We sell outdoor cooking gear to campers, van travellers and picnic groups who carry everything by hand or in a small car boot.
They ask for a portable charcoal grill that also serves as a pot stove and a small fire bowl, and that packs flat.

1. Burns charcoal, briquettes or firewood. Fuel bed at least 250 mm across, with at least 100 mm between fuel support and cooking surface.
2. Cooking surface at least 280 mm across. With it lifted off, a 260 mm pot must go down onto the embers.
3. Carries a 15 kg pot anywhere on the cooking surface, without bending, folding or tipping, and a 10 kg pot on the embers.
4. Packed, with cooking surface and carrying handle, it fits a space 470 mm square and 170 mm high.
5. Mass at most 8.5 kg, carried cold in one hand.
6. Set up or packed in under 10 seconds, without tools or loose supports.
7. Stands on a 600 mm square camp table, with at least 50 mm of air beneath the body.
8. Air supply adjustable without steps while lit, from full to under a tenth of the full opening. The control stays below 50 °C where it is held and survives a careless 50 N push.
9. Holds at least 0.8 litre of ash without blocking the air. Emptied without tools.
10. People sit close to it, so keep the outside as cool as is practical.
11. Lives outdoors and gets stored damp. It must not rust through.
12. Volume is 20,000 a year. This is a premium product: long life comes before the lowest cost, but it must suit series production.

The designer's answer:

## What the loads come to

The pot weighs 150 N. I allow 75 N for the grill and 20 N for fuel. Centred, that is 245 / 3 = 82 N on each of three feet. With the pot's weight at the edge of the cooking surface, 158 mm out and above one foot, that foot takes about 145 N. The legs must bear 145 N, and the fuel support 120 N at 600 °C.

## A tall fire in a 170 mm space

A rigid body is the simple answer. Air lever, ash, air vents and fuel support stack to 66 mm here. Adding 100 mm of room up to the cooking surface, and 3 mm for the rim round it, gives 169 mm. Cutting the ash space to its limit saves 5 mm, which leaves 6 mm for a base and folded legs that need 24 mm. The body therefore has to telescope.

The lower half is a drum, 400 mm across. The upper half sinks 90 mm into it. Open, the grill is 283 mm high. Packed, it is 149 mm from the feet to the carrying bail, with the cooking grate on.

The upper half could be a straight tube as wide as the drum. Its cast grate would then have (200 / 167)² = 1.4 times the area, and an estimated 2.0 kg would become 2.8 kg. A cone sloping at 20° keeps the grate to 334 mm over its rim. It also leaves room inside the drum for the bail's ends.

The grate's ears reach further out than the bail's ends, and raising the bail under an ear would tip the pot. Two tabs on the inner wall's flange therefore stand in notches in the grate's skirt, which keeps the ears 67.5° round from the bail's ends. Laid any other way, the grate sits 4 mm high on the tabs and rocks.

## Legs that swing themselves out

Legs unfolded by hand need three movements and three latches. Instead each leg is pinned to the cone and tied to the drum's base plate by a wire link, 95 mm below the pin. As the bail lifts the cone, the drum stays down by its weight, and the 90 mm stroke swings the legs through about 105°.

Open, the legs splay 18° and the feet stand about 249 mm from the axis. With their 25 mm width, the tipping line between two feet is then 135 mm out. A pot's weight at the edge tips with 150 × 23 = 3.5 Nm, against 75 × 135 = 10.1 Nm from the grill. Upright legs would put that line near 110 mm and leave little in hand on uneven ground: 7.2 Nm against 8.3 Nm.

The 145 N foot load acts 57.3 mm outside the pin, and the link's line passes 87.6 mm from it, so the link pulls 145 × 57.3 / 87.6 = 95 N. The link slopes 4.8° from level, so this pull also draws the drum down onto its stop. The load holds the standing grill open. The price is that lifting the drum folds it, so a lit grill must never be lifted that way. Someone will, so two sprung latches opposite each other must lock drum to cone at both ends of the stroke. Raising the bail takes one hand, so a released latch must stay drawn until the stroke starts; the latches' strength and release have to be worked out.

The links are 2.5 mm spring wire with ends sprung out through the legs' flanges. They go in without tools or extra pins, but their spring alone could let one slip, and then the pot falls. So each end gets a cap, welded on: 6 mm across, it can't follow the wire through its 3 mm hole. The weld's heat softens only the wire's tip, outside the flange, which carries no load.

## One stack for fuel, ash and air

A fire housing stands on the base plate. Its top flange catches a ledge inside the upper half, which ends the stroke and carries the drum. Halfway up, the housing steps in from 295 to 266 mm bore. The ash pan hangs on that step, and the charcoal grate, 290 mm across, stands on it around the pan's flange.

A separate air shutter would be one more large ring in the heat. I let the pan do the job. Pan and housing each have nine vents of 22 × 18 mm, about 3,550 mm² when in line. A lever under the pan turns it 11°, which moves its wall 25 mm and covers them. The pan's weight gives the friction that holds the setting.

The pan has 1.5 mm of play all round. A difference of 250 K changes its radius by 131 × 17e-6 × 250 = 0.6 mm, so it stays free with some ash in the gap. The same gap leaks when shut: 77 mm of vent edge × 1.5 mm is 116 mm², against 394 mm² for a vent. I keep the play, because a pan that jams is worse. A tenth allows only 39 mm² / 77 mm = 0.5 mm, so sprung plates on the housing must cover the pan's shut vents and follow its growth. Spring steel goes slack in this heat, so they must be of a nickel alloy for hot springs; they need a hot test with ash.

Under the vents the pan is 20 mm deep over a radius of 131 mm, or 1.07 litres.

## Keeping heat from hands and table

An inner wall faces the fire and the cone stands outside it. The space between them widens from a few millimetres at the rim to 38 mm at the inner wall's foot. Holes low and high in the cone let air rise through. Pan floor and base plate lie one above the other as two shields over the table.

The lever reaches outside the drum and ends in a grip that swings out, so fingers at its tip stay about 43 mm from the drum. Lever and grip are hard-rolled 301, because a 50 N push at the grip's tip stresses the lever to about 500 MPa, which would bend soft sheet.

## Metals and how they are formed

Painted mild steel would rust where pieces slide, and aluminium has no strength left at 600 °C. The six shells are 304 stainless, 0.8 mm thick, so one gauge of coil serves all. The charcoal grate is 2 mm.

At 20,000 a year, press tools pay.
- **Cone, inner wall, pan, base plate and charcoal grate** are blanked, drawn, trimmed and pierced. That asks for round bends and for wall holes pierced after the draw.
- **Drum and fire housing** have no floor, so they are rolled from strip, welded and sized in dies.
- **Legs and leg brackets** are 1.2 mm channels from progressive dies. Link hinges, lever, grip and badge are stamped too.
- **Links and bail** come from a wire former.
- **Cooking grate** is enamelled grey iron, sand cast with 3° of draft.

Cone, drum, badge and grip get a black heat-proof coat. So does the inner wall's outer side; its fire side stays bare.

## Bought parts

Eighteen 4 mm and two 2.4 mm blind rivets, all stainless, are set from one side, which suits closed shells. Three semi-tubular rivets serve as leg pins, and a wave washer keeps the grip stiff. Six stainless caps hold the links' ends.

## Building it from the rim down

1. Weld the inner wall into the cone, then coat them.
2. Rivet on the badge. Pin the legs into their brackets and rivet these inside the cone.
3. Lower the fire housing into the inner wall, and the drum over the cone.
4. Bring up the base plate with its links, rivet it to the drum, bend the housing's four clasps under it, spring the links into the legs and weld the caps on their ends.
5. Hang in the pan, slide the lever through the drum and rivet it on. Add the grip.
6. Spring in the bail and lay in both grates.

## Against the brief

The latches, stronger bracket joints and vent plates aren't in the model below yet. All three hold up its release.

1. **Fire:** sizes met. The bed is 290 mm across, with 130 mm above it, against 250 and 100 mm. How well each of the three fuels burns is to be tested.
2. **Cooking surface:** met, 317 mm inside the rim. The narrowest bore above the embers is 295 mm.
3. **Loads:** tipping is met. With the pot centred I estimate 130 MPa at the bracket rivets, to be tested. At the edge above a leg this becomes 130 × 145 / 82 = 230 MPa, over the 210 MPa or so at which soft 304 yields, so by this estimate strength is missed there. The brackets need thicker strip and the cone a doubling plate at each, with gauges worked out for this load when hot. The charcoal grate's estimated 50 MPa needs a hot test. Strength isn't shown yet for the cooking grate, legs and links; their stresses have to be worked out with the pot in its worst place.
4. **Packed size:** met, 421 mm along the lever and 149 mm high.
5. **Mass:** about 7.75 kg by estimate, to be weighed. That leaves 0.75 kg for the latches, stronger bracket joints and vent plates, which it doesn't include. The raised bail leaves 160 mm above the grate for the hand. Lifting by the bail always opens the grill, so one hand carries it open; packed, it must be held by the drum with both hands. Until the latches hold it shut, one-handed carrying is missed when packed.
6. **Set-up:** one stroke and two latches, no tools or loose supports. The time is to be tested.
7. **Table:** met. The feet lie within a 503 mm circle, and the drum is 68 mm up.
8. **Air:** stepless, but the shut limit is missed: about 30% stays open, not a tenth. The grip's held end is estimated at 40 °C, to be tested. Lever and grip stay below yield under 50 N downward, at about 500 MPa against the 760 MPa that even half-hard 301 bears; their riveted joint and the grip's stop are to be tested.
9. **Ash:** met, 1.07 litres. The pan stays in, so the cold grill is turned over to empty it.
10. **Outside temperature:** to be tested.
11. **Rust:** to be tested, above all where the enamel or coat gets chipped, and in the fire housing and charcoal grate, because 304 kept at 500 to 600 °C loses rust resistance along its grain boundaries. If these fail, they need a stabilised grade such as 321.
12. **Volume and cost:** the processes suit 20,000 a year. Not costed. Long life has yet to be proved by repeated folding and firing.

Two more weak spots remain. The links' capped ends need a test with the loaded grill dragged. The leg pins run dry, stainless on stainless, and may gall; if they do so in the folding test, they need bronze bushes.

design.py (build123d, millimetres) builds the pieces and their assembly, and ends with product, the parts list, where each made piece names the folder of its shop programs. Its other words: bodies: what moves as one, the first standing still; joins: how the copies of a body hold; joints: a tree, each at 0 in the pose drawn; after: joints that move first; holds_by: the pair that keeps a setting, or hand, or load; loose: taken away before the rest moves; lifted: off the floor for this move; stops: copies that meet at the end of a range; loops: pins that close a linkage; order: each copy with the way it comes from, and how far; show: about six seconds of the product at work; slack: loose by nature, but captive; carries: the load of its use; yearly: how many are made in a year; spec: the ratings, loads, sizes and flows of such a product.

FILE: design.py
"""Collapsible charcoal grill: a cone telescopes out of a perforated drum, and three links swing the legs out."""
from math import asin, cos, degrees, radians, sin, sqrt, tan

from build123d import *


# Angles run round the upright axis from the front leg; ..._Z are heights above the floor.
FRONT = -67.5
LEGS = (0, 120, 240)
BETWEEN_LEGS = (60, 180, 300)
SHEET = 0.8  # shells
STRIP = 1.2  # legs and brackets
TIGHT_R = 1.6  # inside radius of the drawn pieces
SEAM_GAP, HOUSING_GAP = 0.1, 0.16  # degrees; the weld that fills a seam is left out
TRIM = 0.1  # a trimmed rim stands so much proud
RIVET_D, RIVET_HEAD = 4, 8  # blind rivets DIN 7337
BADGE_RIVET_D, BADGE_RIVET_HEAD = 2.4, 5
RIVET_PLAY = 0.1
THROUGH = 6  # length of a cutter that stands across a wall

# Drum
DRUM_R, DRUM_H, DRUM_Z, DRUM_SEAM = 200, 111.5, 68, -67.5
LIP_H, LIP_ANGLE = 6.5, 36
DRUM_HOLE_D, DRUM_HOLE_STEP, DRUM_ROWS = 25, 30, (30, 88)
CUTOUT_W, CUTOUT_H, CUTOUT_R = 33, 96.5, 2.5
NOTCH_W, NOTCH_FLOOR, NOTCH_ANGLE = 82, 101.5, -83
SLOT_W, SLOT_H, SLOT_R = 51, 3.5, 1.4
SLOT_ANGLES = (30.5, 210.5)  # the far slot carries the lever's tail
BASE_RIVET_H, BASE_RIVET_SPREAD = 5, 7.3

# Base plate
BASE_H, BASE_PLAY = 12, 0.25
BASE_R = DRUM_R - SHEET - BASE_PLAY
BASE_NOTCH_W, BASE_NOTCH_END = 36, 155
CLASP_SLOT = (3, 26, 0.6)

# Cone
CONE_R, CONE_Z, CONE_SLOPE, RIM_Z = 198, 170, 20, 276
CONE_H = RIM_Z - SHEET - CONE_Z
CONE_HOLE_STEP = 15
CONE_ROWS = ((20, 25), (12, 86))  # diameter, height
CONE_MOUTH_R = 156.5
RELIEF_W, RELIEF_H = 56, 11.5  # clears the lever when closed
STROKE = CONE_Z - DRUM_Z - BASE_H  # closed, the cone stands on the base plate

# Badge
BADGE_W, BADGE_H, BADGE_T, BADGE_CURVE = 80, 50, 0.5, 192
BADGE_HEIGHT, BADGE_ANGLE, BADGE_PITCH = 57, -22.5, 70

# Inner wall
WALL_R, WALL_Z = 154, 181.5
WALL_FLANGE_R, WALL_LEDGE_R = 158.5, 149.8
WALL_HOLE_D, WALL_HOLE_H = 12, 77.5

# Fire housing, ash pan and charcoal grate
HOUSING_R, HOUSING_FLANGE_R, HOUSING_SEAM = 147.5, 152.5, 15
HOUSING_Z = DRUM_Z + BASE_H
HOUSING_H = WALL_Z + 2 * SHEET - HOUSING_Z
THROAT_R, SEAT_Z = 133, 135  # the housing steps in: the pan hangs on the step, and the grate stands on it, round the pan's flange
CLASPS, CLASP_W, CLASP_FOOT = 4, 24, 6
GATE_W, GATE_H = 42, 11.5  # the lever passes under the housing here
VENT_STEP, VENT_W, VENT_H, VENT_R = 30, 22, 18, 1.5
PAN_PLAY, PAN_FLANGE_R, PAN_Z = 1.5, 138.5, 90  # the play is for heat and ash
PAN_R, PAN_H = THROAT_R - PAN_PLAY, SEAT_Z + SHEET - PAN_Z
PAN_BEND = PAN_PLAY + TIGHT_R + SHEET  # the radius under its flange centres it on the step's edge
ASH_DEPTH = 20  # under the vents: 1.1 litres
COAL_R, COAL_T, COAL_H, COAL_BEND, COAL_EYE_D = 145, 2, 11, 4, 20
COAL_SLOTS = ((12, 8, 26, 60), (24, 8, 80, 124))  # count, width, from and to which radius

# Air lever and its folding grip
LEVER_W, LEVER_T, LEVER_TAIL, LEVER_NOSE = 12, 2, 204, 6
LEVER_ANGLE = 35.2
LEVER_RIVETS = (120, -120)  # under the pan
LEVER_Z = PAN_Z - LEVER_T
LEVER_SWING = 5.5  # degrees each way to the slot's ends; the whole swing shuts the vents
AIR_RANGE = [SLOT_ANGLES[0] - LEVER_ANGLE + side * LEVER_SWING for side in (-1, 1)]  # shut, open
PAN_ANGLE = -AIR_RANGE[1]
GRIP_PIVOT_R, GRIP_L, GRIP_W, GRIP_T, GRIP_CORNER = 211, 67, 10.5, 3, 2.5
GRIP_ANGLE, GRIP_RANGE = 35, (-40, 0)  # from lying along the drum to its stop
PEG_D, PEG_H, PEG_ARM = 3, 1.2, 3.5  # half-sheared in the lever, it stops the grip's heel
WASHER_D, WASHER_T = 9, 0.5  # wave washer DIN 137, which keeps the grip stiff

# Legs, brackets and links
PIVOT_R, PIVOT_Z = 191.5, 161.5  # folded, the legs lie about level under the base plate
LEG_W, LEG_DEPTH, LEG_BACK, LEG_SPLAY = 25, 12.5, 7, 18  # LEG_BACK: from the pivots to the outer face
LEG_L = (PIVOT_Z + (LEG_BACK - 2 * STRIP) * sin(radians(LEG_SPLAY))) / cos(radians(LEG_SPLAY))
FOOT_HOLE_D, FOOT_HOLE_UP = 6, 9
EAR_L, EAR_R, EAR_SETBACK = 5.5, 4, 3
PIN_D, PIN_HEAD, PIN_ROLL, PIN_HEAD_H, PIN_BORE = 4, 8, 6.5, 1.2, 2.7  # semi-tubular rivet DIN 6791
PIVOT_PLAY, SIDE_PLAY = 0.3, 1
BRACKET_W = LEG_W + 2 * (STRIP + SIDE_PLAY)
BRACKET_WEB, BRACKET_DEPTHS = (7, 97), (14, 8)
BRACKET_RIVETS = (32, 88)
BRACKET_GAP = 0.5  # the cone's curve over the flat web
PAD_D, PAD_H = 9, 0.45  # embossed pads fill that gap at the rivets
BRACKET_BACK = (CONE_R - PIVOT_R) * cos(radians(CONE_SLOPE)) - (PIVOT_Z - CONE_Z) * sin(radians(CONE_SLOPE)) - SHEET - BRACKET_GAP
LINK_D, LINK_L, LINK_ENDS, LINK_BEND, LINK_DROP = 2.5, 62.6, 34, 5, 95
LINK_WIDTHS = (19, 12)  # at the eye and at the leg: the flanges bear on straight wire, nearly in line with the arms' roots
LINK_HOLE_D, EYE_BORE_R = 3, 1.6  # their play takes up the linkage's tolerances
CAP_D, CAP_DEPTH, CAP_T = 6, 4, 0.5  # welded caps keep the links' ends in the legs
EYE_W, EYE_TAIL, EYE_WRAP = 11, 22, 300
KNEE_R = PIVOT_R + LINK_DROP * sin(radians(LEG_SPLAY))
KNEE_Z = PIVOT_Z - LINK_DROP * cos(radians(LEG_SPLAY))
EYE_Z = HOUSING_Z - SHEET - STRIP - EYE_BORE_R
LINK_SLOPE = degrees(asin((EYE_Z - KNEE_Z) / LINK_L))  # short of dead centre, so that the legs' pull draws the drum down onto its stop
EYE_R = KNEE_R - LINK_L * cos(radians(LINK_SLOPE))

# Bail
BAIL_D, BAIL_R, BAIL_BEND, BAIL_END, BAIL_HOLE_D = 6, 178, 9, 13, 8
BAIL_REACH = 202  # beyond the drum's lip, which lifts it as the grill closes, so that it lies on top
BAIL_HEIGHT, BAIL_ANGLE, BAIL_DROOP, BAIL_STOWED = 74, 127.5, 15.7, 29.5
BAIL_RANGE = (0, 180 + 2 * BAIL_DROOP)  # it lies on the lip either way

# Cooking grate
GRATE_R, GRATE_T, GRATE_ANGLE, DRAFT = 167, 4, -7.5, 3
GRATE_RIM_H, GRATE_RIM_W, GRATE_WELL_R, GRATE_ROUND = 7, 6.5, 158.5, 1.5
HANDLE_R, HANDLE_ROOT_W, HANDLE_TIP_W, HANDLE_CORNER, HANDLE_BLEND = 183, 86, 70, 7, 2
BAR_ROWS, BAR_PITCH, BAR_GAP, BAR_ROUND, FIELD_R = 20, 15, 8, 1, 145
RIB_X, RIB_W = 45, 10
SKIRT_R, SKIRT_H = 162.5, 4  # the rim runs on down round the cone and centres the grate, open or closed
KEY_R, KEY_L, KEY_W, KEY_CORNER = 166, 9, 14, 1  # two tabs on the inner wall's flange keep the grate's ears away from the bail's ends
KEY_NOTCH_W, KEY_NOTCH_L, KEY_ROOM = 18, 12, 0.5  # their notches in the skirt
KEY_ANGLE = GRATE_ANGLE + 90 - FRONT

# Middle lines of the shells: radius, height
MID = SHEET / 2
CONE_MID_R = CONE_R - MID / cos(radians(CONE_SLOPE))
CONE_LINE = [(CONE_MID_R + tan(radians(CONE_SLOPE)), -1), (CONE_MID_R - (CONE_H - MID) * tan(radians(CONE_SLOPE)), CONE_H - MID), (0, CONE_H - MID)]
BASE_LINE = [(BASE_R - MID, 0), (BASE_R - MID, BASE_H - MID), (0, BASE_H - MID)]
PAN_LINE = [(PAN_FLANGE_R, PAN_H - MID), (PAN_R - MID, PAN_H - MID), (PAN_R - MID, MID), (0, MID)]
COAL_LINE = [(COAL_R - COAL_T / 2, 0), (COAL_R - COAL_T / 2, COAL_H - COAL_T / 2), (0, COAL_H - COAL_T / 2)]
DRUM_LINE = [(DRUM_R - MID, 0), (DRUM_R - MID, DRUM_H), (DRUM_R - MID - (LIP_H + 1) * tan(radians(LIP_ANGLE)), DRUM_H + LIP_H + 1)]
WALL_LINE = [(WALL_FLANGE_R, RIM_Z - WALL_Z - MID), (WALL_R + MID, RIM_Z - WALL_Z - MID), (WALL_R + MID, MID), (0, MID)]
HOUSING_LINE = [(HOUSING_FLANGE_R, HOUSING_H - MID), (HOUSING_R + MID, HOUSING_H - MID), (HOUSING_R + MID, SEAT_Z - HOUSING_Z - MID),
                (THROAT_R + MID, SEAT_Z - HOUSING_Z - MID), (THROAT_R + MID, 0)]
CLASP_LINE = [(THROAT_R + MID, SHEET), (THROAT_R + MID, -SHEET - MID), (THROAT_R - CLASP_FOOT, -SHEET - MID)]

# Side views of the two channels about the leg's pivot: outward, along
LEG_EDGE = LEG_BACK - LEG_DEPTH
LEG_SIDE = [(LEG_BACK, EAR_L), (LEG_EDGE, EAR_L), (LEG_EDGE, (LEG_DEPTH - 2 * STRIP) * tan(radians(LEG_SPLAY)) - LEG_L),
            (LEG_BACK - 2 * STRIP, -LEG_L), (LEG_BACK, -LEG_L)]
BRACKET_SIDE = [(BRACKET_BACK, BRACKET_WEB[0]), (BRACKET_BACK - EAR_SETBACK, BRACKET_WEB[0]), (BRACKET_BACK - EAR_SETBACK, -EAR_L),
                (BRACKET_BACK - BRACKET_DEPTHS[0], -EAR_L), (BRACKET_BACK - BRACKET_DEPTHS[1], BRACKET_WEB[1]), (BRACKET_BACK, BRACKET_WEB[1])]

# Hole patterns: angle, height
DRUM_HOLES = ([(a, DRUM_ROWS[0]) for a in range(DRUM_HOLE_STEP // 2, 360, DRUM_HOLE_STEP)]
              + [(a, DRUM_ROWS[1]) for a in range(0, 360, DRUM_HOLE_STEP) if a not in LEGS and abs(a - 360 - NOTCH_ANGLE) > DRUM_HOLE_STEP / 2])
BASE_RIVETS = [(a + side * BASE_RIVET_SPREAD, BASE_RIVET_H) for a in LEGS for side in (-1, 1)] + [(a, BASE_RIVET_H) for a in BETWEEN_LEGS]
RING_ANGLES = [a for a in range(0, 360, CONE_HOLE_STEP) if a not in LEGS]
VENT_ANGLES = [a for a in range(0, 360, VENT_STEP) if a not in LEGS]  # none over the base plate's notches

# Windows: angle, width, from and to which height, corner radius
SLOT_SILL = LEVER_Z - (SLOT_H - LEVER_T) / 2 - DRUM_Z
VENT_SILL = PAN_Z + SHEET + ASH_DEPTH
CUTOUTS = [(a, CUTOUT_W, 0, CUTOUT_H, CUTOUT_R) for a in LEGS]
DRUM_WINDOWS = [*[(a, SLOT_W, SLOT_SILL, SLOT_SILL + SLOT_H, SLOT_R) for a in SLOT_ANGLES],
                (NOTCH_ANGLE, NOTCH_W, NOTCH_FLOOR, DRUM_H + LIP_H + SLOT_R, SLOT_R)]
PAN_WINDOWS, HOUSING_WINDOWS = ([(a, VENT_W, VENT_SILL - z, VENT_SILL + VENT_H - z, VENT_R) for a in VENT_ANGLES] for z in (PAN_Z, HOUSING_Z))
HOUSING_WINDOWS += [(a, GATE_W, -SLOT_R, GATE_H, SLOT_R) for a in SLOT_ANGLES]


def turned(angle):
    return Rot(0, 0, angle)


def on_wall(radius, angle, height, slope=0):
    """A place on a round wall: x along it, y up it, z out of it."""
    return turned(angle) * Plane((radius, 0, height), (0, 1, 0), (cos(radians(slope)), 0, sin(radians(slope)))).location


def on_cone(angle, height):
    return on_wall(CONE_R - height * tan(radians(CONE_SLOPE)), angle, height, CONE_SLOPE)


# Places on the lever, in the pan and on the cone
PEG_PLACE = Pos(GRIP_PIVOT_R, 0) * turned(GRIP_ANGLE) * Pos(-(GRIP_W + PEG_D) / 2, PEG_ARM)
PAN_HOLES = [turned(LEVER_ANGLE - PAN_ANGLE) * Pos(x, 0, SHEET) for x in LEVER_RIVETS]
LINK_TIPS = [Pos(LINK_L, side * LINK_ENDS / 2, 0) * Rot(-90 * side, 0, 0) for side in (-1, 1)]  # on the link, z out of its ends
BRACKET_PLACE = Pos(PIVOT_R, 0, PIVOT_Z - CONE_Z) * Rot(0, -CONE_SLOPE, 0)
BRACKET_RIVET_PLACES = [turned(a) * BRACKET_PLACE * on_wall(BRACKET_BACK + BRACKET_GAP + SHEET, 0, up) for a in LEGS for up in BRACKET_RIVETS]
BADGE_PLACE = on_cone(BADGE_ANGLE, BADGE_HEIGHT)
BADGE_HOLES = [Pos(0, 0, -BADGE_CURVE) * Rot(0, side * degrees(BADGE_PITCH / 2 / BADGE_CURVE), 0) * Pos(0, 0, BADGE_CURVE + BADGE_T) for side in (-1, 1)]
CONE_HOLES = [*((d, [on_cone(a, height) for a in RING_ANGLES]) for d, height in CONE_ROWS),
              (BAIL_HOLE_D, [on_cone(a, BAIL_HEIGHT) * Pos(0, 0, -MID) for a in (BAIL_ANGLE, BAIL_ANGLE + 180)]),
              (RIVET_D + RIVET_PLAY, BRACKET_RIVET_PLACES),
              (BADGE_RIVET_D + RIVET_PLAY, [BADGE_PLACE * hole for hole in BADGE_HOLES])]


def section(line, radius=SHEET, t=SHEET):
    """The section of sheet along a middle line, bent with that inside radius, in the XZ plane."""
    with BuildSketch(Plane.XZ) as sheet:
        with BuildLine():
            FilletPolyline(*line, radius=radius + t / 2) if len(line) > 2 else Line(*line)
        trace(line_width=t)
    return sheet.sketch


def shell(line, radius=SHEET, start=0, arc=360, t=SHEET):
    return revolve(turned(start) * section(line, radius, t), Axis.Z, arc, mode=Mode.PRIVATE)


def window(width, height, corner, depth=THROUGH):
    """A cutter with round corners, to stand on a wall."""
    with BuildPart() as cutter:
        with BuildSketch():
            RectangleRounded(width, height, corner)
        extrude(amount=depth, both=True)
    return cutter.part


def pierced(radius, angle, width, low, high, corner):
    # A window in a formed wall is punched from the nearest of four sides, so its ends are slightly skew
    slide = 90 * round(angle / 90)
    half, off = asin(width / 2 / radius), radians(angle - slide)
    with BuildPart() as punch:
        with BuildSketch(on_wall(radius / 2, slide, low)) as outline:
            with Locations((radius * sin(off) * cos(half), 0)):
                Rectangle(width * cos(off), high - low, align=(Align.CENTER, Align.MIN))
                if low == 0:  # open at the lower edge, whose corners it rounds
                    Rectangle(2 * width, 3 * corner, align=(Align.CENTER, Align.MAX))
            fillet(outline.vertices(), corner)
        extrude(amount=radius)
    return punch.part


def make_drum():
    with BuildPart() as drum:
        add(shell(DRUM_LINE, start=DRUM_SEAM + SEAM_GAP / 2, arc=360 - SEAM_GAP))
        split(bisect_by=Plane.XY.offset(DRUM_H + LIP_H), keep=Keep.BOTTOM)
        for d, holes in ((DRUM_HOLE_D, DRUM_HOLES), (RIVET_D + RIVET_PLAY, BASE_RIVETS)):
            with Locations([on_wall(DRUM_R, *hole) for hole in holes]):
                Cylinder(d / 2, THROUGH, mode=Mode.SUBTRACT)
        add([pierced(DRUM_R - MID, *opening) for opening in CUTOUTS + DRUM_WINDOWS], mode=Mode.SUBTRACT)
    return drum.part


def make_base_plate():
    with BuildPart() as plate:
        add(shell(BASE_LINE, TIGHT_R))
        with BuildSketch():
            with PolarLocations(BASE_R, len(LEGS), LEGS[0]):
                RectangleRounded(2 * (BASE_R - BASE_NOTCH_END), BASE_NOTCH_W, CUTOUT_R)
            with PolarLocations(THROAT_R, CLASPS):
                RectangleRounded(*CLASP_SLOT)
        extrude(amount=BASE_H, mode=Mode.SUBTRACT)
        with Locations([on_wall(BASE_R, *hole) for hole in BASE_RIVETS]):
            Cylinder((RIVET_D + RIVET_PLAY) / 2, THROUGH, mode=Mode.SUBTRACT)
    return plate.part


def make_cone():
    with BuildPart() as cone:
        add(shell(CONE_LINE, TIGHT_R))
        split(bisect_by=Plane.XY)
        Cylinder(CONE_MOUTH_R, 3 * CONE_H, mode=Mode.SUBTRACT)
        for d, places in CONE_HOLES:
            with Locations(places):
                Cylinder(d / 2, THROUGH, mode=Mode.SUBTRACT)
        with Locations([on_wall(CONE_R, a, 0) for a in SLOT_ANGLES]):
            add(window(RELIEF_W, 2 * RELIEF_H, CUTOUT_R, depth=10), mode=Mode.SUBTRACT)
    return cone.part


def make_badge():
    with BuildPart() as badge:
        with BuildSketch(Plane.XZ):
            with Locations((0, -BADGE_CURVE)):
                Circle(BADGE_CURVE + BADGE_T)
                Circle(BADGE_CURVE, mode=Mode.SUBTRACT)
        extrude(amount=BADGE_H, both=True)
        with BuildSketch():
            Ellipse(BADGE_W / 2, BADGE_H / 2)
        extrude(amount=10, both=True, mode=Mode.INTERSECT)
        with Locations(BADGE_HOLES):
            Cylinder((BADGE_RIVET_D + RIVET_PLAY) / 2, THROUGH, mode=Mode.SUBTRACT)
    return badge.part


def make_inner_wall():
    with BuildPart() as wall:
        add(shell(WALL_LINE, TIGHT_R))
        with BuildSketch(Plane.XY.offset(RIM_Z - WALL_Z - SHEET)):
            with PolarLocations(KEY_R - KEY_L / 2, 2, KEY_ANGLE):
                RectangleRounded(KEY_L, KEY_W, KEY_CORNER)
        extrude(amount=SHEET)
        Cylinder(WALL_LEDGE_R, THROUGH, mode=Mode.SUBTRACT)
        with Locations([on_wall(WALL_R, a, WALL_HOLE_H) for a in RING_ANGLES]):
            Cylinder(WALL_HOLE_D / 2, THROUGH, mode=Mode.SUBTRACT)
    return wall.part


def make_fire_housing(clasp=CLASP_LINE):
    """Stands on the base plate, under which its clasps are bent; its flange hangs the drum on the inner wall's ledge."""
    seam = (HOUSING_SEAM + HOUSING_GAP / 2, 360 - HOUSING_GAP)
    with BuildPart() as housing:
        add(shell(HOUSING_LINE, TIGHT_R, *seam))
        add(shell(clasp, SHEET, *seam))
        with BuildSketch():
            Circle(HOUSING_R)
            with PolarLocations(THROAT_R, CLASPS):
                Rectangle(3 * CLASP_FOOT, CLASP_W, mode=Mode.SUBTRACT)
        extrude(amount=-2 * CLASP_FOOT, mode=Mode.SUBTRACT)
        add([pierced(THROAT_R + MID, *opening) for opening in HOUSING_WINDOWS], mode=Mode.SUBTRACT)
    return housing.part


def make_ash_pan():
    """Hangs by its flange in the fire housing and turns there, so that its vents cover the housing's."""
    with BuildPart() as pan:
        add(shell(PAN_LINE, PAN_BEND))
        add([pierced(PAN_R - MID, *opening) for opening in PAN_WINDOWS], mode=Mode.SUBTRACT)
        with Locations(PAN_HOLES):
            Hole((RIVET_D + RIVET_PLAY) / 2)
    return pan.part


def make_charcoal_grate():
    """Its turned-down rim stiffens it, and keeps fuel and ash off the pan's flange."""
    with BuildPart() as grate:
        add(shell(COAL_LINE, COAL_BEND, t=COAL_T))
        with BuildSketch():
            Circle(COAL_EYE_D / 2)
            for count, width, inner, outer in COAL_SLOTS:
                with PolarLocations((inner + outer) / 2, count):
                    SlotOverall(outer - inner, width)
        extrude(amount=COAL_H, mode=Mode.SUBTRACT)
    return grate.part


def make_air_lever():
    with BuildPart() as lever:
        with BuildSketch():
            with Locations(((GRIP_PIVOT_R + LEVER_NOSE - LEVER_TAIL) / 2, 0)):
                RectangleRounded(GRIP_PIVOT_R + LEVER_NOSE + LEVER_TAIL, LEVER_W, GRIP_CORNER)
            with Locations([(x, 0) for x in (GRIP_PIVOT_R, *LEVER_RIVETS)]):
                Circle((RIVET_D + RIVET_PLAY) / 2, mode=Mode.SUBTRACT)
        extrude(amount=LEVER_T)
        for z, mode in ((LEVER_T, Mode.ADD), (0, Mode.SUBTRACT)):
            with Locations(PEG_PLACE * Pos(0, 0, z + PEG_H / 2)):
                Cylinder(PEG_D / 2, PEG_H, mode=mode)
    return lever.part

def make_grip():
    """Curved to lie along the drum when folded."""
    with BuildPart() as grip:
        with BuildSketch() as outline:
            with BuildLine():
                CenterArc((-GRIP_PIVOT_R, 0), GRIP_PIVOT_R, -degrees(GRIP_L / GRIP_PIVOT_R), degrees((GRIP_L + LEVER_NOSE) / GRIP_PIVOT_R))
            trace(line_width=GRIP_W)
            fillet(outline.vertices(), GRIP_CORNER)
            Circle((RIVET_D + PIVOT_PLAY) / 2, mode=Mode.SUBTRACT)
        extrude(amount=GRIP_T)
    return grip.part


def channel(width, side):
    """A channel of strip, open toward -x and cut to a side view whose ear has the pivot hole."""
    back = side[0][0] - STRIP / 2
    y = (width - STRIP) / 2
    with BuildPart() as piece:
        with BuildSketch():
            with BuildLine():
                FilletPolyline((-width, -y), (back, -y), (back, y), (-width, y), radius=1.5 * STRIP)
            trace(line_width=STRIP)
        extrude(amount=LEG_L, both=True)
        with BuildSketch(Plane.XZ) as view:
            Polygon(*side, align=None)
            fillet([v for v in view.vertices() if abs(abs(v.Y) - EAR_L) < 0.01 and v.X < back], EAR_R)
            Circle((PIN_D + PIVOT_PLAY) / 2, mode=Mode.SUBTRACT)
        extrude(amount=width, both=True, mode=Mode.INTERSECT)
    return piece.part


def make_leg():
    with BuildPart() as leg:
        add(channel(LEG_W, LEG_SIDE))
        with Locations(on_wall(0, 90, -LINK_DROP)):
            Cylinder(LINK_HOLE_D / 2, 2 * LEG_W, mode=Mode.SUBTRACT)
        with Locations(on_wall(LEG_BACK, 0, FOOT_HOLE_UP - LEG_L)):
            Hole(FOOT_HOLE_D / 2, STRIP)
    return leg.part

def make_leg_bracket():
    with BuildPart() as bracket:
        add(channel(BRACKET_W, BRACKET_SIDE))
        for x, mode in ((BRACKET_BACK, Mode.ADD), (BRACKET_BACK - STRIP, Mode.SUBTRACT)):
            with Locations([on_wall(x + PAD_H / 2, 0, up) for up in BRACKET_RIVETS]):
                Cone(PAD_D / 2 + PAD_H, PAD_D / 2, PAD_H, mode=mode)
        with Locations([on_wall(BRACKET_BACK + PAD_H, 0, up) for up in BRACKET_RIVETS]):
            Hole((RIVET_D + RIVET_PLAY) / 2, STRIP)
    return bracket.part


def make_link():
    """Its arms are squeezed together, and its ends spring out through the leg's flanges."""
    half = [(0, LINK_WIDTHS[0] / 2), (LINK_L, LINK_WIDTHS[1] / 2), (LINK_L, LINK_ENDS / 2)]
    with BuildPart() as link:
        with BuildLine() as path:
            FilletPolyline(*[(x, -y) for x, y in reversed(half)], *half, radius=LINK_BEND)
        with BuildSketch(Plane.XZ.offset(LINK_ENDS / 2)):
            with Locations((LINK_L, 0)):
                Circle(LINK_D / 2)
        sweep(path=path.wire())
    return link.part


def make_link_cap():
    """Its floor is welded to the wire's end, on z = 0."""
    with BuildPart() as cap:
        with Locations((0, 0, (CAP_T - CAP_DEPTH) / 2)):
            Cylinder(CAP_D / 2, CAP_DEPTH + CAP_T)
        with Locations((0, 0, -CAP_DEPTH / 2)):
            Cylinder((LINK_D + RIVET_PLAY) / 2, CAP_DEPTH, mode=Mode.SUBTRACT)
    return cap.part


def make_link_bracket(wrap=EYE_WRAP):
    """A tongue whose end is curled shut round the link."""
    r = EYE_BORE_R + STRIP / 2
    with BuildPart() as bracket:
        with BuildSketch(Plane.XZ):
            with BuildLine():
                Line((-EYE_TAIL, r), (0, r))
                curl = CenterArc((0, 0), r, 90, -wrap)
                if wrap < EYE_WRAP:  # still open
                    Line(curl @ 1, curl @ 1 + (curl % 1) * r * radians(EYE_WRAP - wrap))
            trace(line_width=STRIP)
        extrude(amount=EYE_W / 2, both=True)
    return bracket.part


def make_bail():
    """Sprung into the cone's holes; the inner wall stops its ends."""
    tip, rise = BAIL_R - BAIL_BEND - BAIL_END, BAIL_REACH - BAIL_R
    with BuildPart() as bail:
        with BuildLine() as path:
            for side in (-1, 1):
                FilletPolyline((side * tip, 0), (side * BAIL_R, 0), (side * BAIL_R, rise), radius=BAIL_BEND)
            CenterArc((0, rise), BAIL_R, 0, 180)
        with BuildSketch(Plane.YZ.offset(tip)):
            Circle(BAIL_D / 2)
        sweep(path=path.wire())
    return bail.part


def make_cooking_grate():
    rows = [(k - (BAR_ROWS - 1) / 2) * BAR_PITCH for k in range(BAR_ROWS)]
    top_r = GRATE_R - GRATE_RIM_H * tan(radians(DRAFT))
    with BuildPart() as grate:
        with BuildSketch(Plane.XZ) as profile:
            Polygon((0, 0), (GRATE_R, 0), (top_r, GRATE_RIM_H), (GRATE_R - GRATE_RIM_W, GRATE_RIM_H), (GRATE_WELL_R, GRATE_T), (0, GRATE_T), align=None)
            fillet([v for v in profile.vertices() if v.X > 0 and v.Y > 0], GRATE_ROUND)
        revolve(axis=Axis.Z)
        with BuildSketch() as handles:
            Polygon((GRATE_WELL_R, -HANDLE_ROOT_W / 2), (HANDLE_R + 1, -HANDLE_TIP_W / 2), (HANDLE_R + 1, HANDLE_TIP_W / 2), (GRATE_WELL_R, HANDLE_ROOT_W / 2), align=None)
            Circle(HANDLE_R, mode=Mode.INTERSECT)
            fillet(handles.vertices().group_by(Axis.X)[-1], HANDLE_CORNER)
            mirror(about=Plane.YZ)
        extrude(amount=GRATE_T, taper=DRAFT)
        level = grate.edges().filter_by_position(Axis.Z, GRATE_T, GRATE_T)
        fillet(level.filter_by(lambda edge: (edge @ 0.5).length > GRATE_R + 1), BAR_ROUND)
        level = grate.edges().filter_by_position(Axis.Z, GRATE_T, GRATE_T)
        fillet(level.filter_by(lambda edge: abs((edge @ 0.5).length - GRATE_R) < 1), HANDLE_BLEND)
        with BuildSketch(Plane.XY.offset(GRATE_T)):
            for y in rows:
                with Locations((0, y)):
                    SlotOverall(2 * RIB_X - RIB_W, BAR_GAP)
            for y in rows[1:-1]:
                inner, outer = RIB_X + RIB_W / 2, sqrt(FIELD_R**2 - y**2)
                with Locations([(side * (inner + outer) / 2, y) for side in (-1, 1)]):
                    SlotOverall(outer - inner, BAR_GAP)
        extrude(amount=-GRATE_T, taper=DRAFT, mode=Mode.SUBTRACT)
        face = grate.faces().filter_by(Plane.XY).filter_by_position(Axis.Z, GRATE_T, GRATE_T).sort_by(SortBy.AREA)[-1]
        fillet([edge for slot in face.inner_wires() for edge in slot.edges()], BAR_ROUND)
        with BuildSketch():
            Circle(GRATE_R)
            Circle(SKIRT_R, mode=Mode.SUBTRACT)
        extrude(amount=-SKIRT_H, taper=DRAFT)
        fillet(grate.edges().group_by(Axis.Z)[0], BAR_ROUND)
        underside = grate.faces().filter_by(Plane.XY).filter_by_position(Axis.Z, 0, 0).sort_by(SortBy.AREA)[-1]
        fillet(underside.outer_wire().edges(), HANDLE_BLEND)
        with BuildSketch(Plane.XY.offset(-2 * SKIRT_H)):
            with Locations([(0, side * (SKIRT_R + GRATE_R) / 2) for side in (-1, 1)]):
                Rectangle(KEY_NOTCH_W, KEY_NOTCH_L)
        extrude(amount=2 * SKIRT_H + KEY_ROOM, taper=DRAFT, mode=Mode.SUBTRACT)
    return grate.part


def make_blind_rivet(grip, d=RIVET_D, head=RIVET_HEAD):
    """As set, the head on z = 0."""
    with BuildPart() as rivet:
        with BuildSketch(Plane.XZ):
            with BuildLine():
                Polyline((head / 2, 0.1 * d), (head / 2, 0), (d / 2, 0), (d / 2, -grip), (0.7 * d, -grip), (0.7 * d, -grip - d / 2),
                         (0.4 * d, -grip - d), (0, -grip - d), (0, 0), (d / 4, 0), (d / 4, 0.3 * d))
                RadiusArc((d / 4, 0.3 * d), (head / 2, 0.1 * d), head)
            make_face()
        revolve(axis=Axis.Z)
    return rivet.part


def make_grip_washer():
    with BuildPart() as washer:
        with BuildSketch():
            Circle(WASHER_D / 2)
            Circle((RIVET_D + PIVOT_PLAY) / 2, mode=Mode.SUBTRACT)
        extrude(amount=WASHER_T)
    return washer.part


def make_leg_pin():
    """As set, with its hollow end rolled over."""
    with BuildPart() as pin:
        Cylinder(PIN_D / 2, BRACKET_W)
        for side, d in ((-1, PIN_HEAD), (1, PIN_ROLL)):
            with Locations((0, 0, side * (BRACKET_W + PIN_HEAD_H) / 2)):
                Cylinder(d / 2, PIN_HEAD_H)
        ends = pin.edges().filter_by(GeomType.CIRCLE).group_by(Axis.Z)
        fillet(ends[0] + ends[-1], 0.8 * PIN_HEAD_H)
        with Locations((0, 0, BRACKET_W / 2 + PIN_HEAD_H)):
            Hole(PIN_BORE / 2, PIN_BORE)
    return pin.part


def at(z, angle=0, radius=0):
    """A place in the product."""
    return turned(FRONT + angle) * Pos(radius, 0, z)


if __name__ == "__main__":
    leg, bracket, pin, link, cap, eye = make_leg(), make_leg_bracket(), make_leg_pin(), make_link(), make_link_cap(), make_link_bracket()
    bracket_rivet = make_blind_rivet(SHEET + BRACKET_GAP - PAD_H + STRIP)
    base_rivet = make_blind_rivet(2 * SHEET + BASE_PLAY)
    badge_rivet = make_blind_rivet(BADGE_T + SHEET + RIVET_PLAY, BADGE_RIVET_D, BADGE_RIVET_HEAD)
    lever_rivet = make_blind_rivet(SHEET + LEVER_T)
    assembly = Compound(children=[
        at(CONE_Z) * make_cone(),  # Cone-1
        at(WALL_Z) * make_inner_wall(),  # Inner wall-1
        at(CONE_Z) * BADGE_PLACE * make_badge(),  # Badge-1
        *[at(CONE_Z) * BADGE_PLACE * hole * badge_rivet for hole in BADGE_HOLES],  # Badge rivet
        *[at(CONE_Z, a) * BRACKET_PLACE * bracket for a in LEGS],  # Leg bracket
        *[at(CONE_Z) * place * bracket_rivet for place in BRACKET_RIVET_PLACES],  # Bracket rivet
        *[at(PIVOT_Z, a, PIVOT_R) * Rot(90, 0, 0) * pin for a in LEGS],  # Leg pin
        *[at(PIVOT_Z, a, PIVOT_R) * Rot(0, -LEG_SPLAY, 0) * leg for a in LEGS],  # Leg
        *[at(EYE_Z, a, EYE_R) * Rot(0, LINK_SLOPE, 0) * tip * cap for a in LEGS for tip in LINK_TIPS],  # Link cap
        *[at(EYE_Z, a, EYE_R) * Rot(0, LINK_SLOPE, 0) * link for a in LEGS],  # Link
        *[at(EYE_Z, a, EYE_R) * eye for a in LEGS],  # Link bracket
        at(CONE_Z + BAIL_HEIGHT, BAIL_ANGLE) * Rot(-BAIL_DROOP, 0, 0) * make_bail(),  # Bail-1
        at(DRUM_Z) * make_drum(),  # Drum-1
        at(DRUM_Z) * make_base_plate(),  # Base plate-1
        *[at(DRUM_Z) * on_wall(DRUM_R, *hole) * base_rivet for hole in BASE_RIVETS],  # Base rivet
        at(HOUSING_Z) * make_fire_housing(),  # Fire housing-1
        at(PAN_Z, PAN_ANGLE) * make_ash_pan(),  # Ash pan-1
        at(SEAT_Z + TRIM) * make_charcoal_grate(),  # Charcoal grate-1
        at(LEVER_Z, LEVER_ANGLE) * make_air_lever(),  # Air lever-1
        *[at(PAN_Z, PAN_ANGLE) * hole * lever_rivet for hole in PAN_HOLES],  # Lever rivet
        at(PAN_Z, LEVER_ANGLE, GRIP_PIVOT_R) * turned(GRIP_ANGLE) * make_grip(),  # Grip-1
        at(PAN_Z + GRIP_T, LEVER_ANGLE, GRIP_PIVOT_R) * make_blind_rivet(GRIP_T + LEVER_T + WASHER_T),  # Grip rivet-1
        at(LEVER_Z - WASHER_T, LEVER_ANGLE, GRIP_PIVOT_R) * make_grip_washer(),  # Grip washer-1
        Pos(0, 0, RIM_Z) * turned(GRATE_ANGLE) * make_cooking_grate(),  # Cooking grate-1
    ])


def point(z, angle=0, radius=0):
    return list(at(z, angle, radius).position)


def way(angle, rise=0):
    return point(sin(radians(rise)), angle, cos(radians(rise)))


def copies(name, count):
    return [f"{name}-{k + 1}" for k in range(count)]


def made(folder, finish="stainless steel", material="stainless steel 304", **more):
    return {"folder": folder, "material": material, "finish": finish, **more}


def bought(name, grams):
    return {"bought": name, "material": "stainless steel 304", "finish": "stainless steel", "grams": grams, "set": True}


BLACK = "#3b3b39 paint"  # a heat-proof ceramic coat
SPRING = "stainless spring steel 301"
UP, DOWN = [0, 0, 1], [0, 0, -1]
EACH_LEG = list(enumerate(LEGS, 1))

product = {
    "name": "Collapsible charcoal grill",
    "yearly": 20000,
    "pieces": {
        "Cone": made("cone", BLACK),
        "Inner wall": made("inner_wall", BLACK, inside="stainless steel"),  # bare toward the fire
        "Badge": made("badge", BLACK),
        "Leg bracket": made("leg_bracket"),
        "Leg": made("leg"),
        "Link": made("link", material=SPRING, flexible=True),
        "Link bracket": made("link_bracket", set=True),
        "Bail": made("bail"),  # cold-drawn rod, which yields at 400 MPa and more
        "Drum": made("drum", BLACK),
        "Base plate": made("base_plate"),
        "Fire housing": made("fire_housing", set=True),  # its clasps are bent after fitting
        "Ash pan": made("ash_pan"),
        "Charcoal grate": made("charcoal_grate"),
        "Air lever": made("air_lever", material=SPRING),
        "Grip": made("grip", BLACK, SPRING),
        "Cooking grate": made("cooking_grate", "#8a8781 paint", "cast iron"),  # vitreous enamel
        "Leg pin": bought("semi-tubular rivet 4 x 32, stainless", 3.5),
        "Link cap": bought("end cap for 2.5 mm wire, stainless", 0.8),
        "Badge rivet": bought("blind rivet 2.4 x 4, dome, stainless", 0.3),
        "Bracket rivet": bought("blind rivet 4 x 6, dome, stainless", 1.1),
        "Base rivet": bought("blind rivet 4 x 6, dome, stainless", 1.1),
        "Lever rivet": bought("blind rivet 4 x 8, dome, stainless", 1.3),
        "Grip rivet": bought("blind rivet 4 x 10, dome, stainless", 1.5),
        "Grip washer": {"bought": "DIN137 M4", "material": SPRING, "finish": "stainless steel"},
    },
    "bodies": {
        "cone": ["Cone-1"],
        "drum": ["Drum-1", "Base plate-1", "Fire housing-1", "Charcoal grate-1", *copies("Link bracket", 3), *copies("Base rivet", len(BASE_RIVETS))],
        "pan": ["Ash pan-1", "Air lever-1", "Grip rivet-1", "Grip washer-1", *copies("Lever rivet", 2)],
        "grip": ["Grip-1"],
        "bail": ["Bail-1"],
        "grate": ["Cooking grate-1"],
        **{f"leg {k}": [f"Leg-{k}"] for k, _ in EACH_LEG},
        **{f"link {k}": [f"Link-{k}", f"Link cap-{2 * k - 1}", f"Link cap-{2 * k}"] for k, _ in EACH_LEG},
    },
    "joins": [
        ["Inner wall-1", "Cone-1", "weld"],  # TIG, along the flange's edge
        ["Fire housing-1", "Base plate-1", "stake"],  # the clasps' feet
        # Blind rivets are pulled and the leg pins rolled over; each is named with the piece that its set end bears on
        *[[name, "Cone-1", "stake"] for name in copies("Badge rivet", 2)],
        *[[f"Bracket rivet-{2 * k - j}", f"Leg bracket-{k}", "stake"] for k, _ in EACH_LEG for j in (0, 1)],
        *[[f"Leg pin-{k}", f"Leg bracket-{k}", "stake"] for k, _ in EACH_LEG],
        *[[f"Link cap-{2 * k - j}", f"Link-{k}", "weld"] for k, _ in EACH_LEG for j in (0, 1)],  # TIG, through the cap's floor
        *[[name, "Base plate-1", "stake"] for name in copies("Base rivet", len(BASE_RIVETS))],
        *[[name, "Air lever-1", "stake"] for name in ("Grip rivet-1", *copies("Lever rivet", 2))],
        *[[name, "Base plate-1", "weld"] for name in copies("Link bracket", 3)],  # spot welds
        ["Charcoal grate-1", "Fire housing-1", "rests"],
    ],
    "joints": [
        {"name": "fold", "type": "slide", "on": "cone", "moves": "drum", "at": point(WALL_Z), "axis": UP, "range": [0, STROKE],
         "after": {"bail": BAIL_STOWED},  # the lip itself lifts the bail so far
         "lifted": True, "holds_by": "hand"},  # no latch: the drum's weight and the links' pull keep it open, and lifting the drum closes it
        *[{"name": f"leg {k}", "type": "hinge", "on": "cone", "moves": f"leg {k}", "at": point(PIVOT_Z, a, PIVOT_R), "axis": way(a + 90)} for k, a in EACH_LEG],
        *[{"name": f"link {k}", "type": "hinge", "on": "drum", "moves": f"link {k}", "at": point(EYE_Z, a, EYE_R), "axis": way(a + 90)} for k, a in EACH_LEG],
        {"name": "air", "type": "hinge", "on": "drum", "moves": "pan", "at": point(SEAT_Z), "axis": UP, "range": AIR_RANGE},  # stays by the friction of its weight
        {"name": "grip", "type": "hinge", "on": "pan", "moves": "grip", "at": point(PAN_Z, LEVER_ANGLE, GRIP_PIVOT_R), "axis": UP,
         "range": GRIP_RANGE, "holds_by": ["Grip rivet-1", "Grip-1"]},
        {"name": "bail", "type": "hinge", "on": "cone", "moves": "bail", "at": point(CONE_Z + BAIL_HEIGHT), "axis": way(BAIL_ANGLE),
         "range": BAIL_RANGE, "slack": True, "holds_by": "hand"},
        {"name": "grate", "type": "slide", "on": "cone", "moves": "grate", "at": point(RIM_Z), "axis": UP, "range": [0, 180], "loose": True},
    ],
    "loops": [{"between": [f"link {k}", f"leg {k}"], "at": point(KNEE_Z, a, KNEE_R), "axis": way(a + 90)} for k, a in EACH_LEG],
    "stops": [
        {"joint": "fold", "at": 0, "between": ["Fire housing-1", "Inner wall-1"]},
        {"joint": "fold", "at": STROKE, "between": ["Base plate-1", "Cone-1"]},
        *[{"joint": "air", "at": end, "between": ["Air lever-1", "Drum-1"]} for end in AIR_RANGE],
        *[{"joint": "grip", "at": end, "between": ["Grip-1", name]} for end, name in zip(GRIP_RANGE, ("Drum-1", "Air lever-1"))],
        *[{"joint": "bail", "at": end, "between": ["Bail-1", "Drum-1"]} for end in BAIL_RANGE],
    ],
    "order": [
        {"put": ["Cone-1"]},
        {"put": ["Inner wall-1"], "from": UP, "travel": 100},
        {"put": ["Badge-1"], "from": way(BADGE_ANGLE, CONE_SLOPE), "travel": 20},
        {"put": copies("Badge rivet", 2), "from": way(BADGE_ANGLE, CONE_SLOPE), "travel": 20},
        *[step for k, a in EACH_LEG for step in (
            {"group": f"leg {k}", "steps": [
                {"put": [f"Leg bracket-{k}"]},
                {"put": [f"Leg-{k}"], "from": way(a, LEG_SPLAY - 90), "travel": 20},
                {"put": [f"Leg pin-{k}"], "from": way(a + 90), "travel": 40}]},
            {"put": [f"@leg {k}"], "from": way(a, CONE_SLOPE - 90), "travel": 100},
            {"put": [f"Bracket rivet-{2 * k - 1}", f"Bracket rivet-{2 * k}"], "from": way(a, CONE_SLOPE), "travel": 20})],
        {"put": ["Fire housing-1"], "from": UP, "travel": 210},
        {"put": ["Drum-1"], "from": UP, "travel": 220},
        *[{"group": f"link {k}", "steps": [{"put": [f"Link-{k}"]}, {"put": [f"Link bracket-{k}"], "from": way(a), "travel": 40}]} for k, a in EACH_LEG],
        {"group": "base", "steps": [{"put": ["Base plate-1"]}, *[{"put": [f"@link {k}"], "from": DOWN, "travel": 20} for k, _ in EACH_LEG]]},
        {"put": ["@base"], "from": DOWN, "travel": 90},  # the links hang free, and are sprung into the legs afterwards
        *[{"put": [f"Base rivet-{k}"], "from": way(a), "travel": 20} for k, (a, _) in enumerate(BASE_RIVETS, 1)],
        *[{"put": [f"Link cap-{2 * k - j}"], "from": way(a + turn), "travel": 20} for k, a in EACH_LEG for j, turn in ((1, -90), (0, 90))],
        {"put": ["Ash pan-1"], "from": UP, "travel": 200},
        {"put": ["Air lever-1"], "from": way(LEVER_ANGLE), "travel": 420},
        {"put": copies("Lever rivet", 2), "from": UP, "travel": 20},
        {"put": ["Grip-1"], "from": UP, "travel": 20},
        {"put": ["Grip washer-1"], "from": DOWN, "travel": 20},
        {"put": ["Grip rivet-1"], "from": UP, "travel": 20},
        {"put": ["Bail-1"], "from": way(BAIL_ANGLE + 90), "travel": 220},  # spread by hand and sprung into its holes
        {"put": ["Charcoal grate-1"], "from": UP, "travel": 170},
        {"put": ["Cooking grate-1"], "from": UP, "travel": 20},
    ],
    "show": [
        {"move": {"air": -10}, "seconds": 0.6},
        {"move": {"air": 0}, "seconds": 0.6},
        {"move": {"grate": 120}, "seconds": 0.6},
        {"move": {"grate": 0}, "seconds": 0.6},
        {"move": {"fold": STROKE, "bail": BAIL_STOWED}, "seconds": 1.4},
        {"move": {"bail": 90 + BAIL_DROOP}, "seconds": 0.6},
        {"move": {"fold": 0}, "seconds": 1.4},
        {"move": {"bail": 0}, "seconds": 0.6},
    ],
    "carries": [{"on": ["Cooking grate-1"], "newtons": 150}, {"on": ["Charcoal grate-1"], "newtons": 100}],  # a full pot; a Dutch oven on the embers
    "spec": {"size": [None, None, 283], "grams": 7750, "use": "outdoor", "hot": {"Charcoal grate-1": 600, "Fire housing-1": 500, "Inner wall-1": 400, "Ash pan-1": 400}},
}
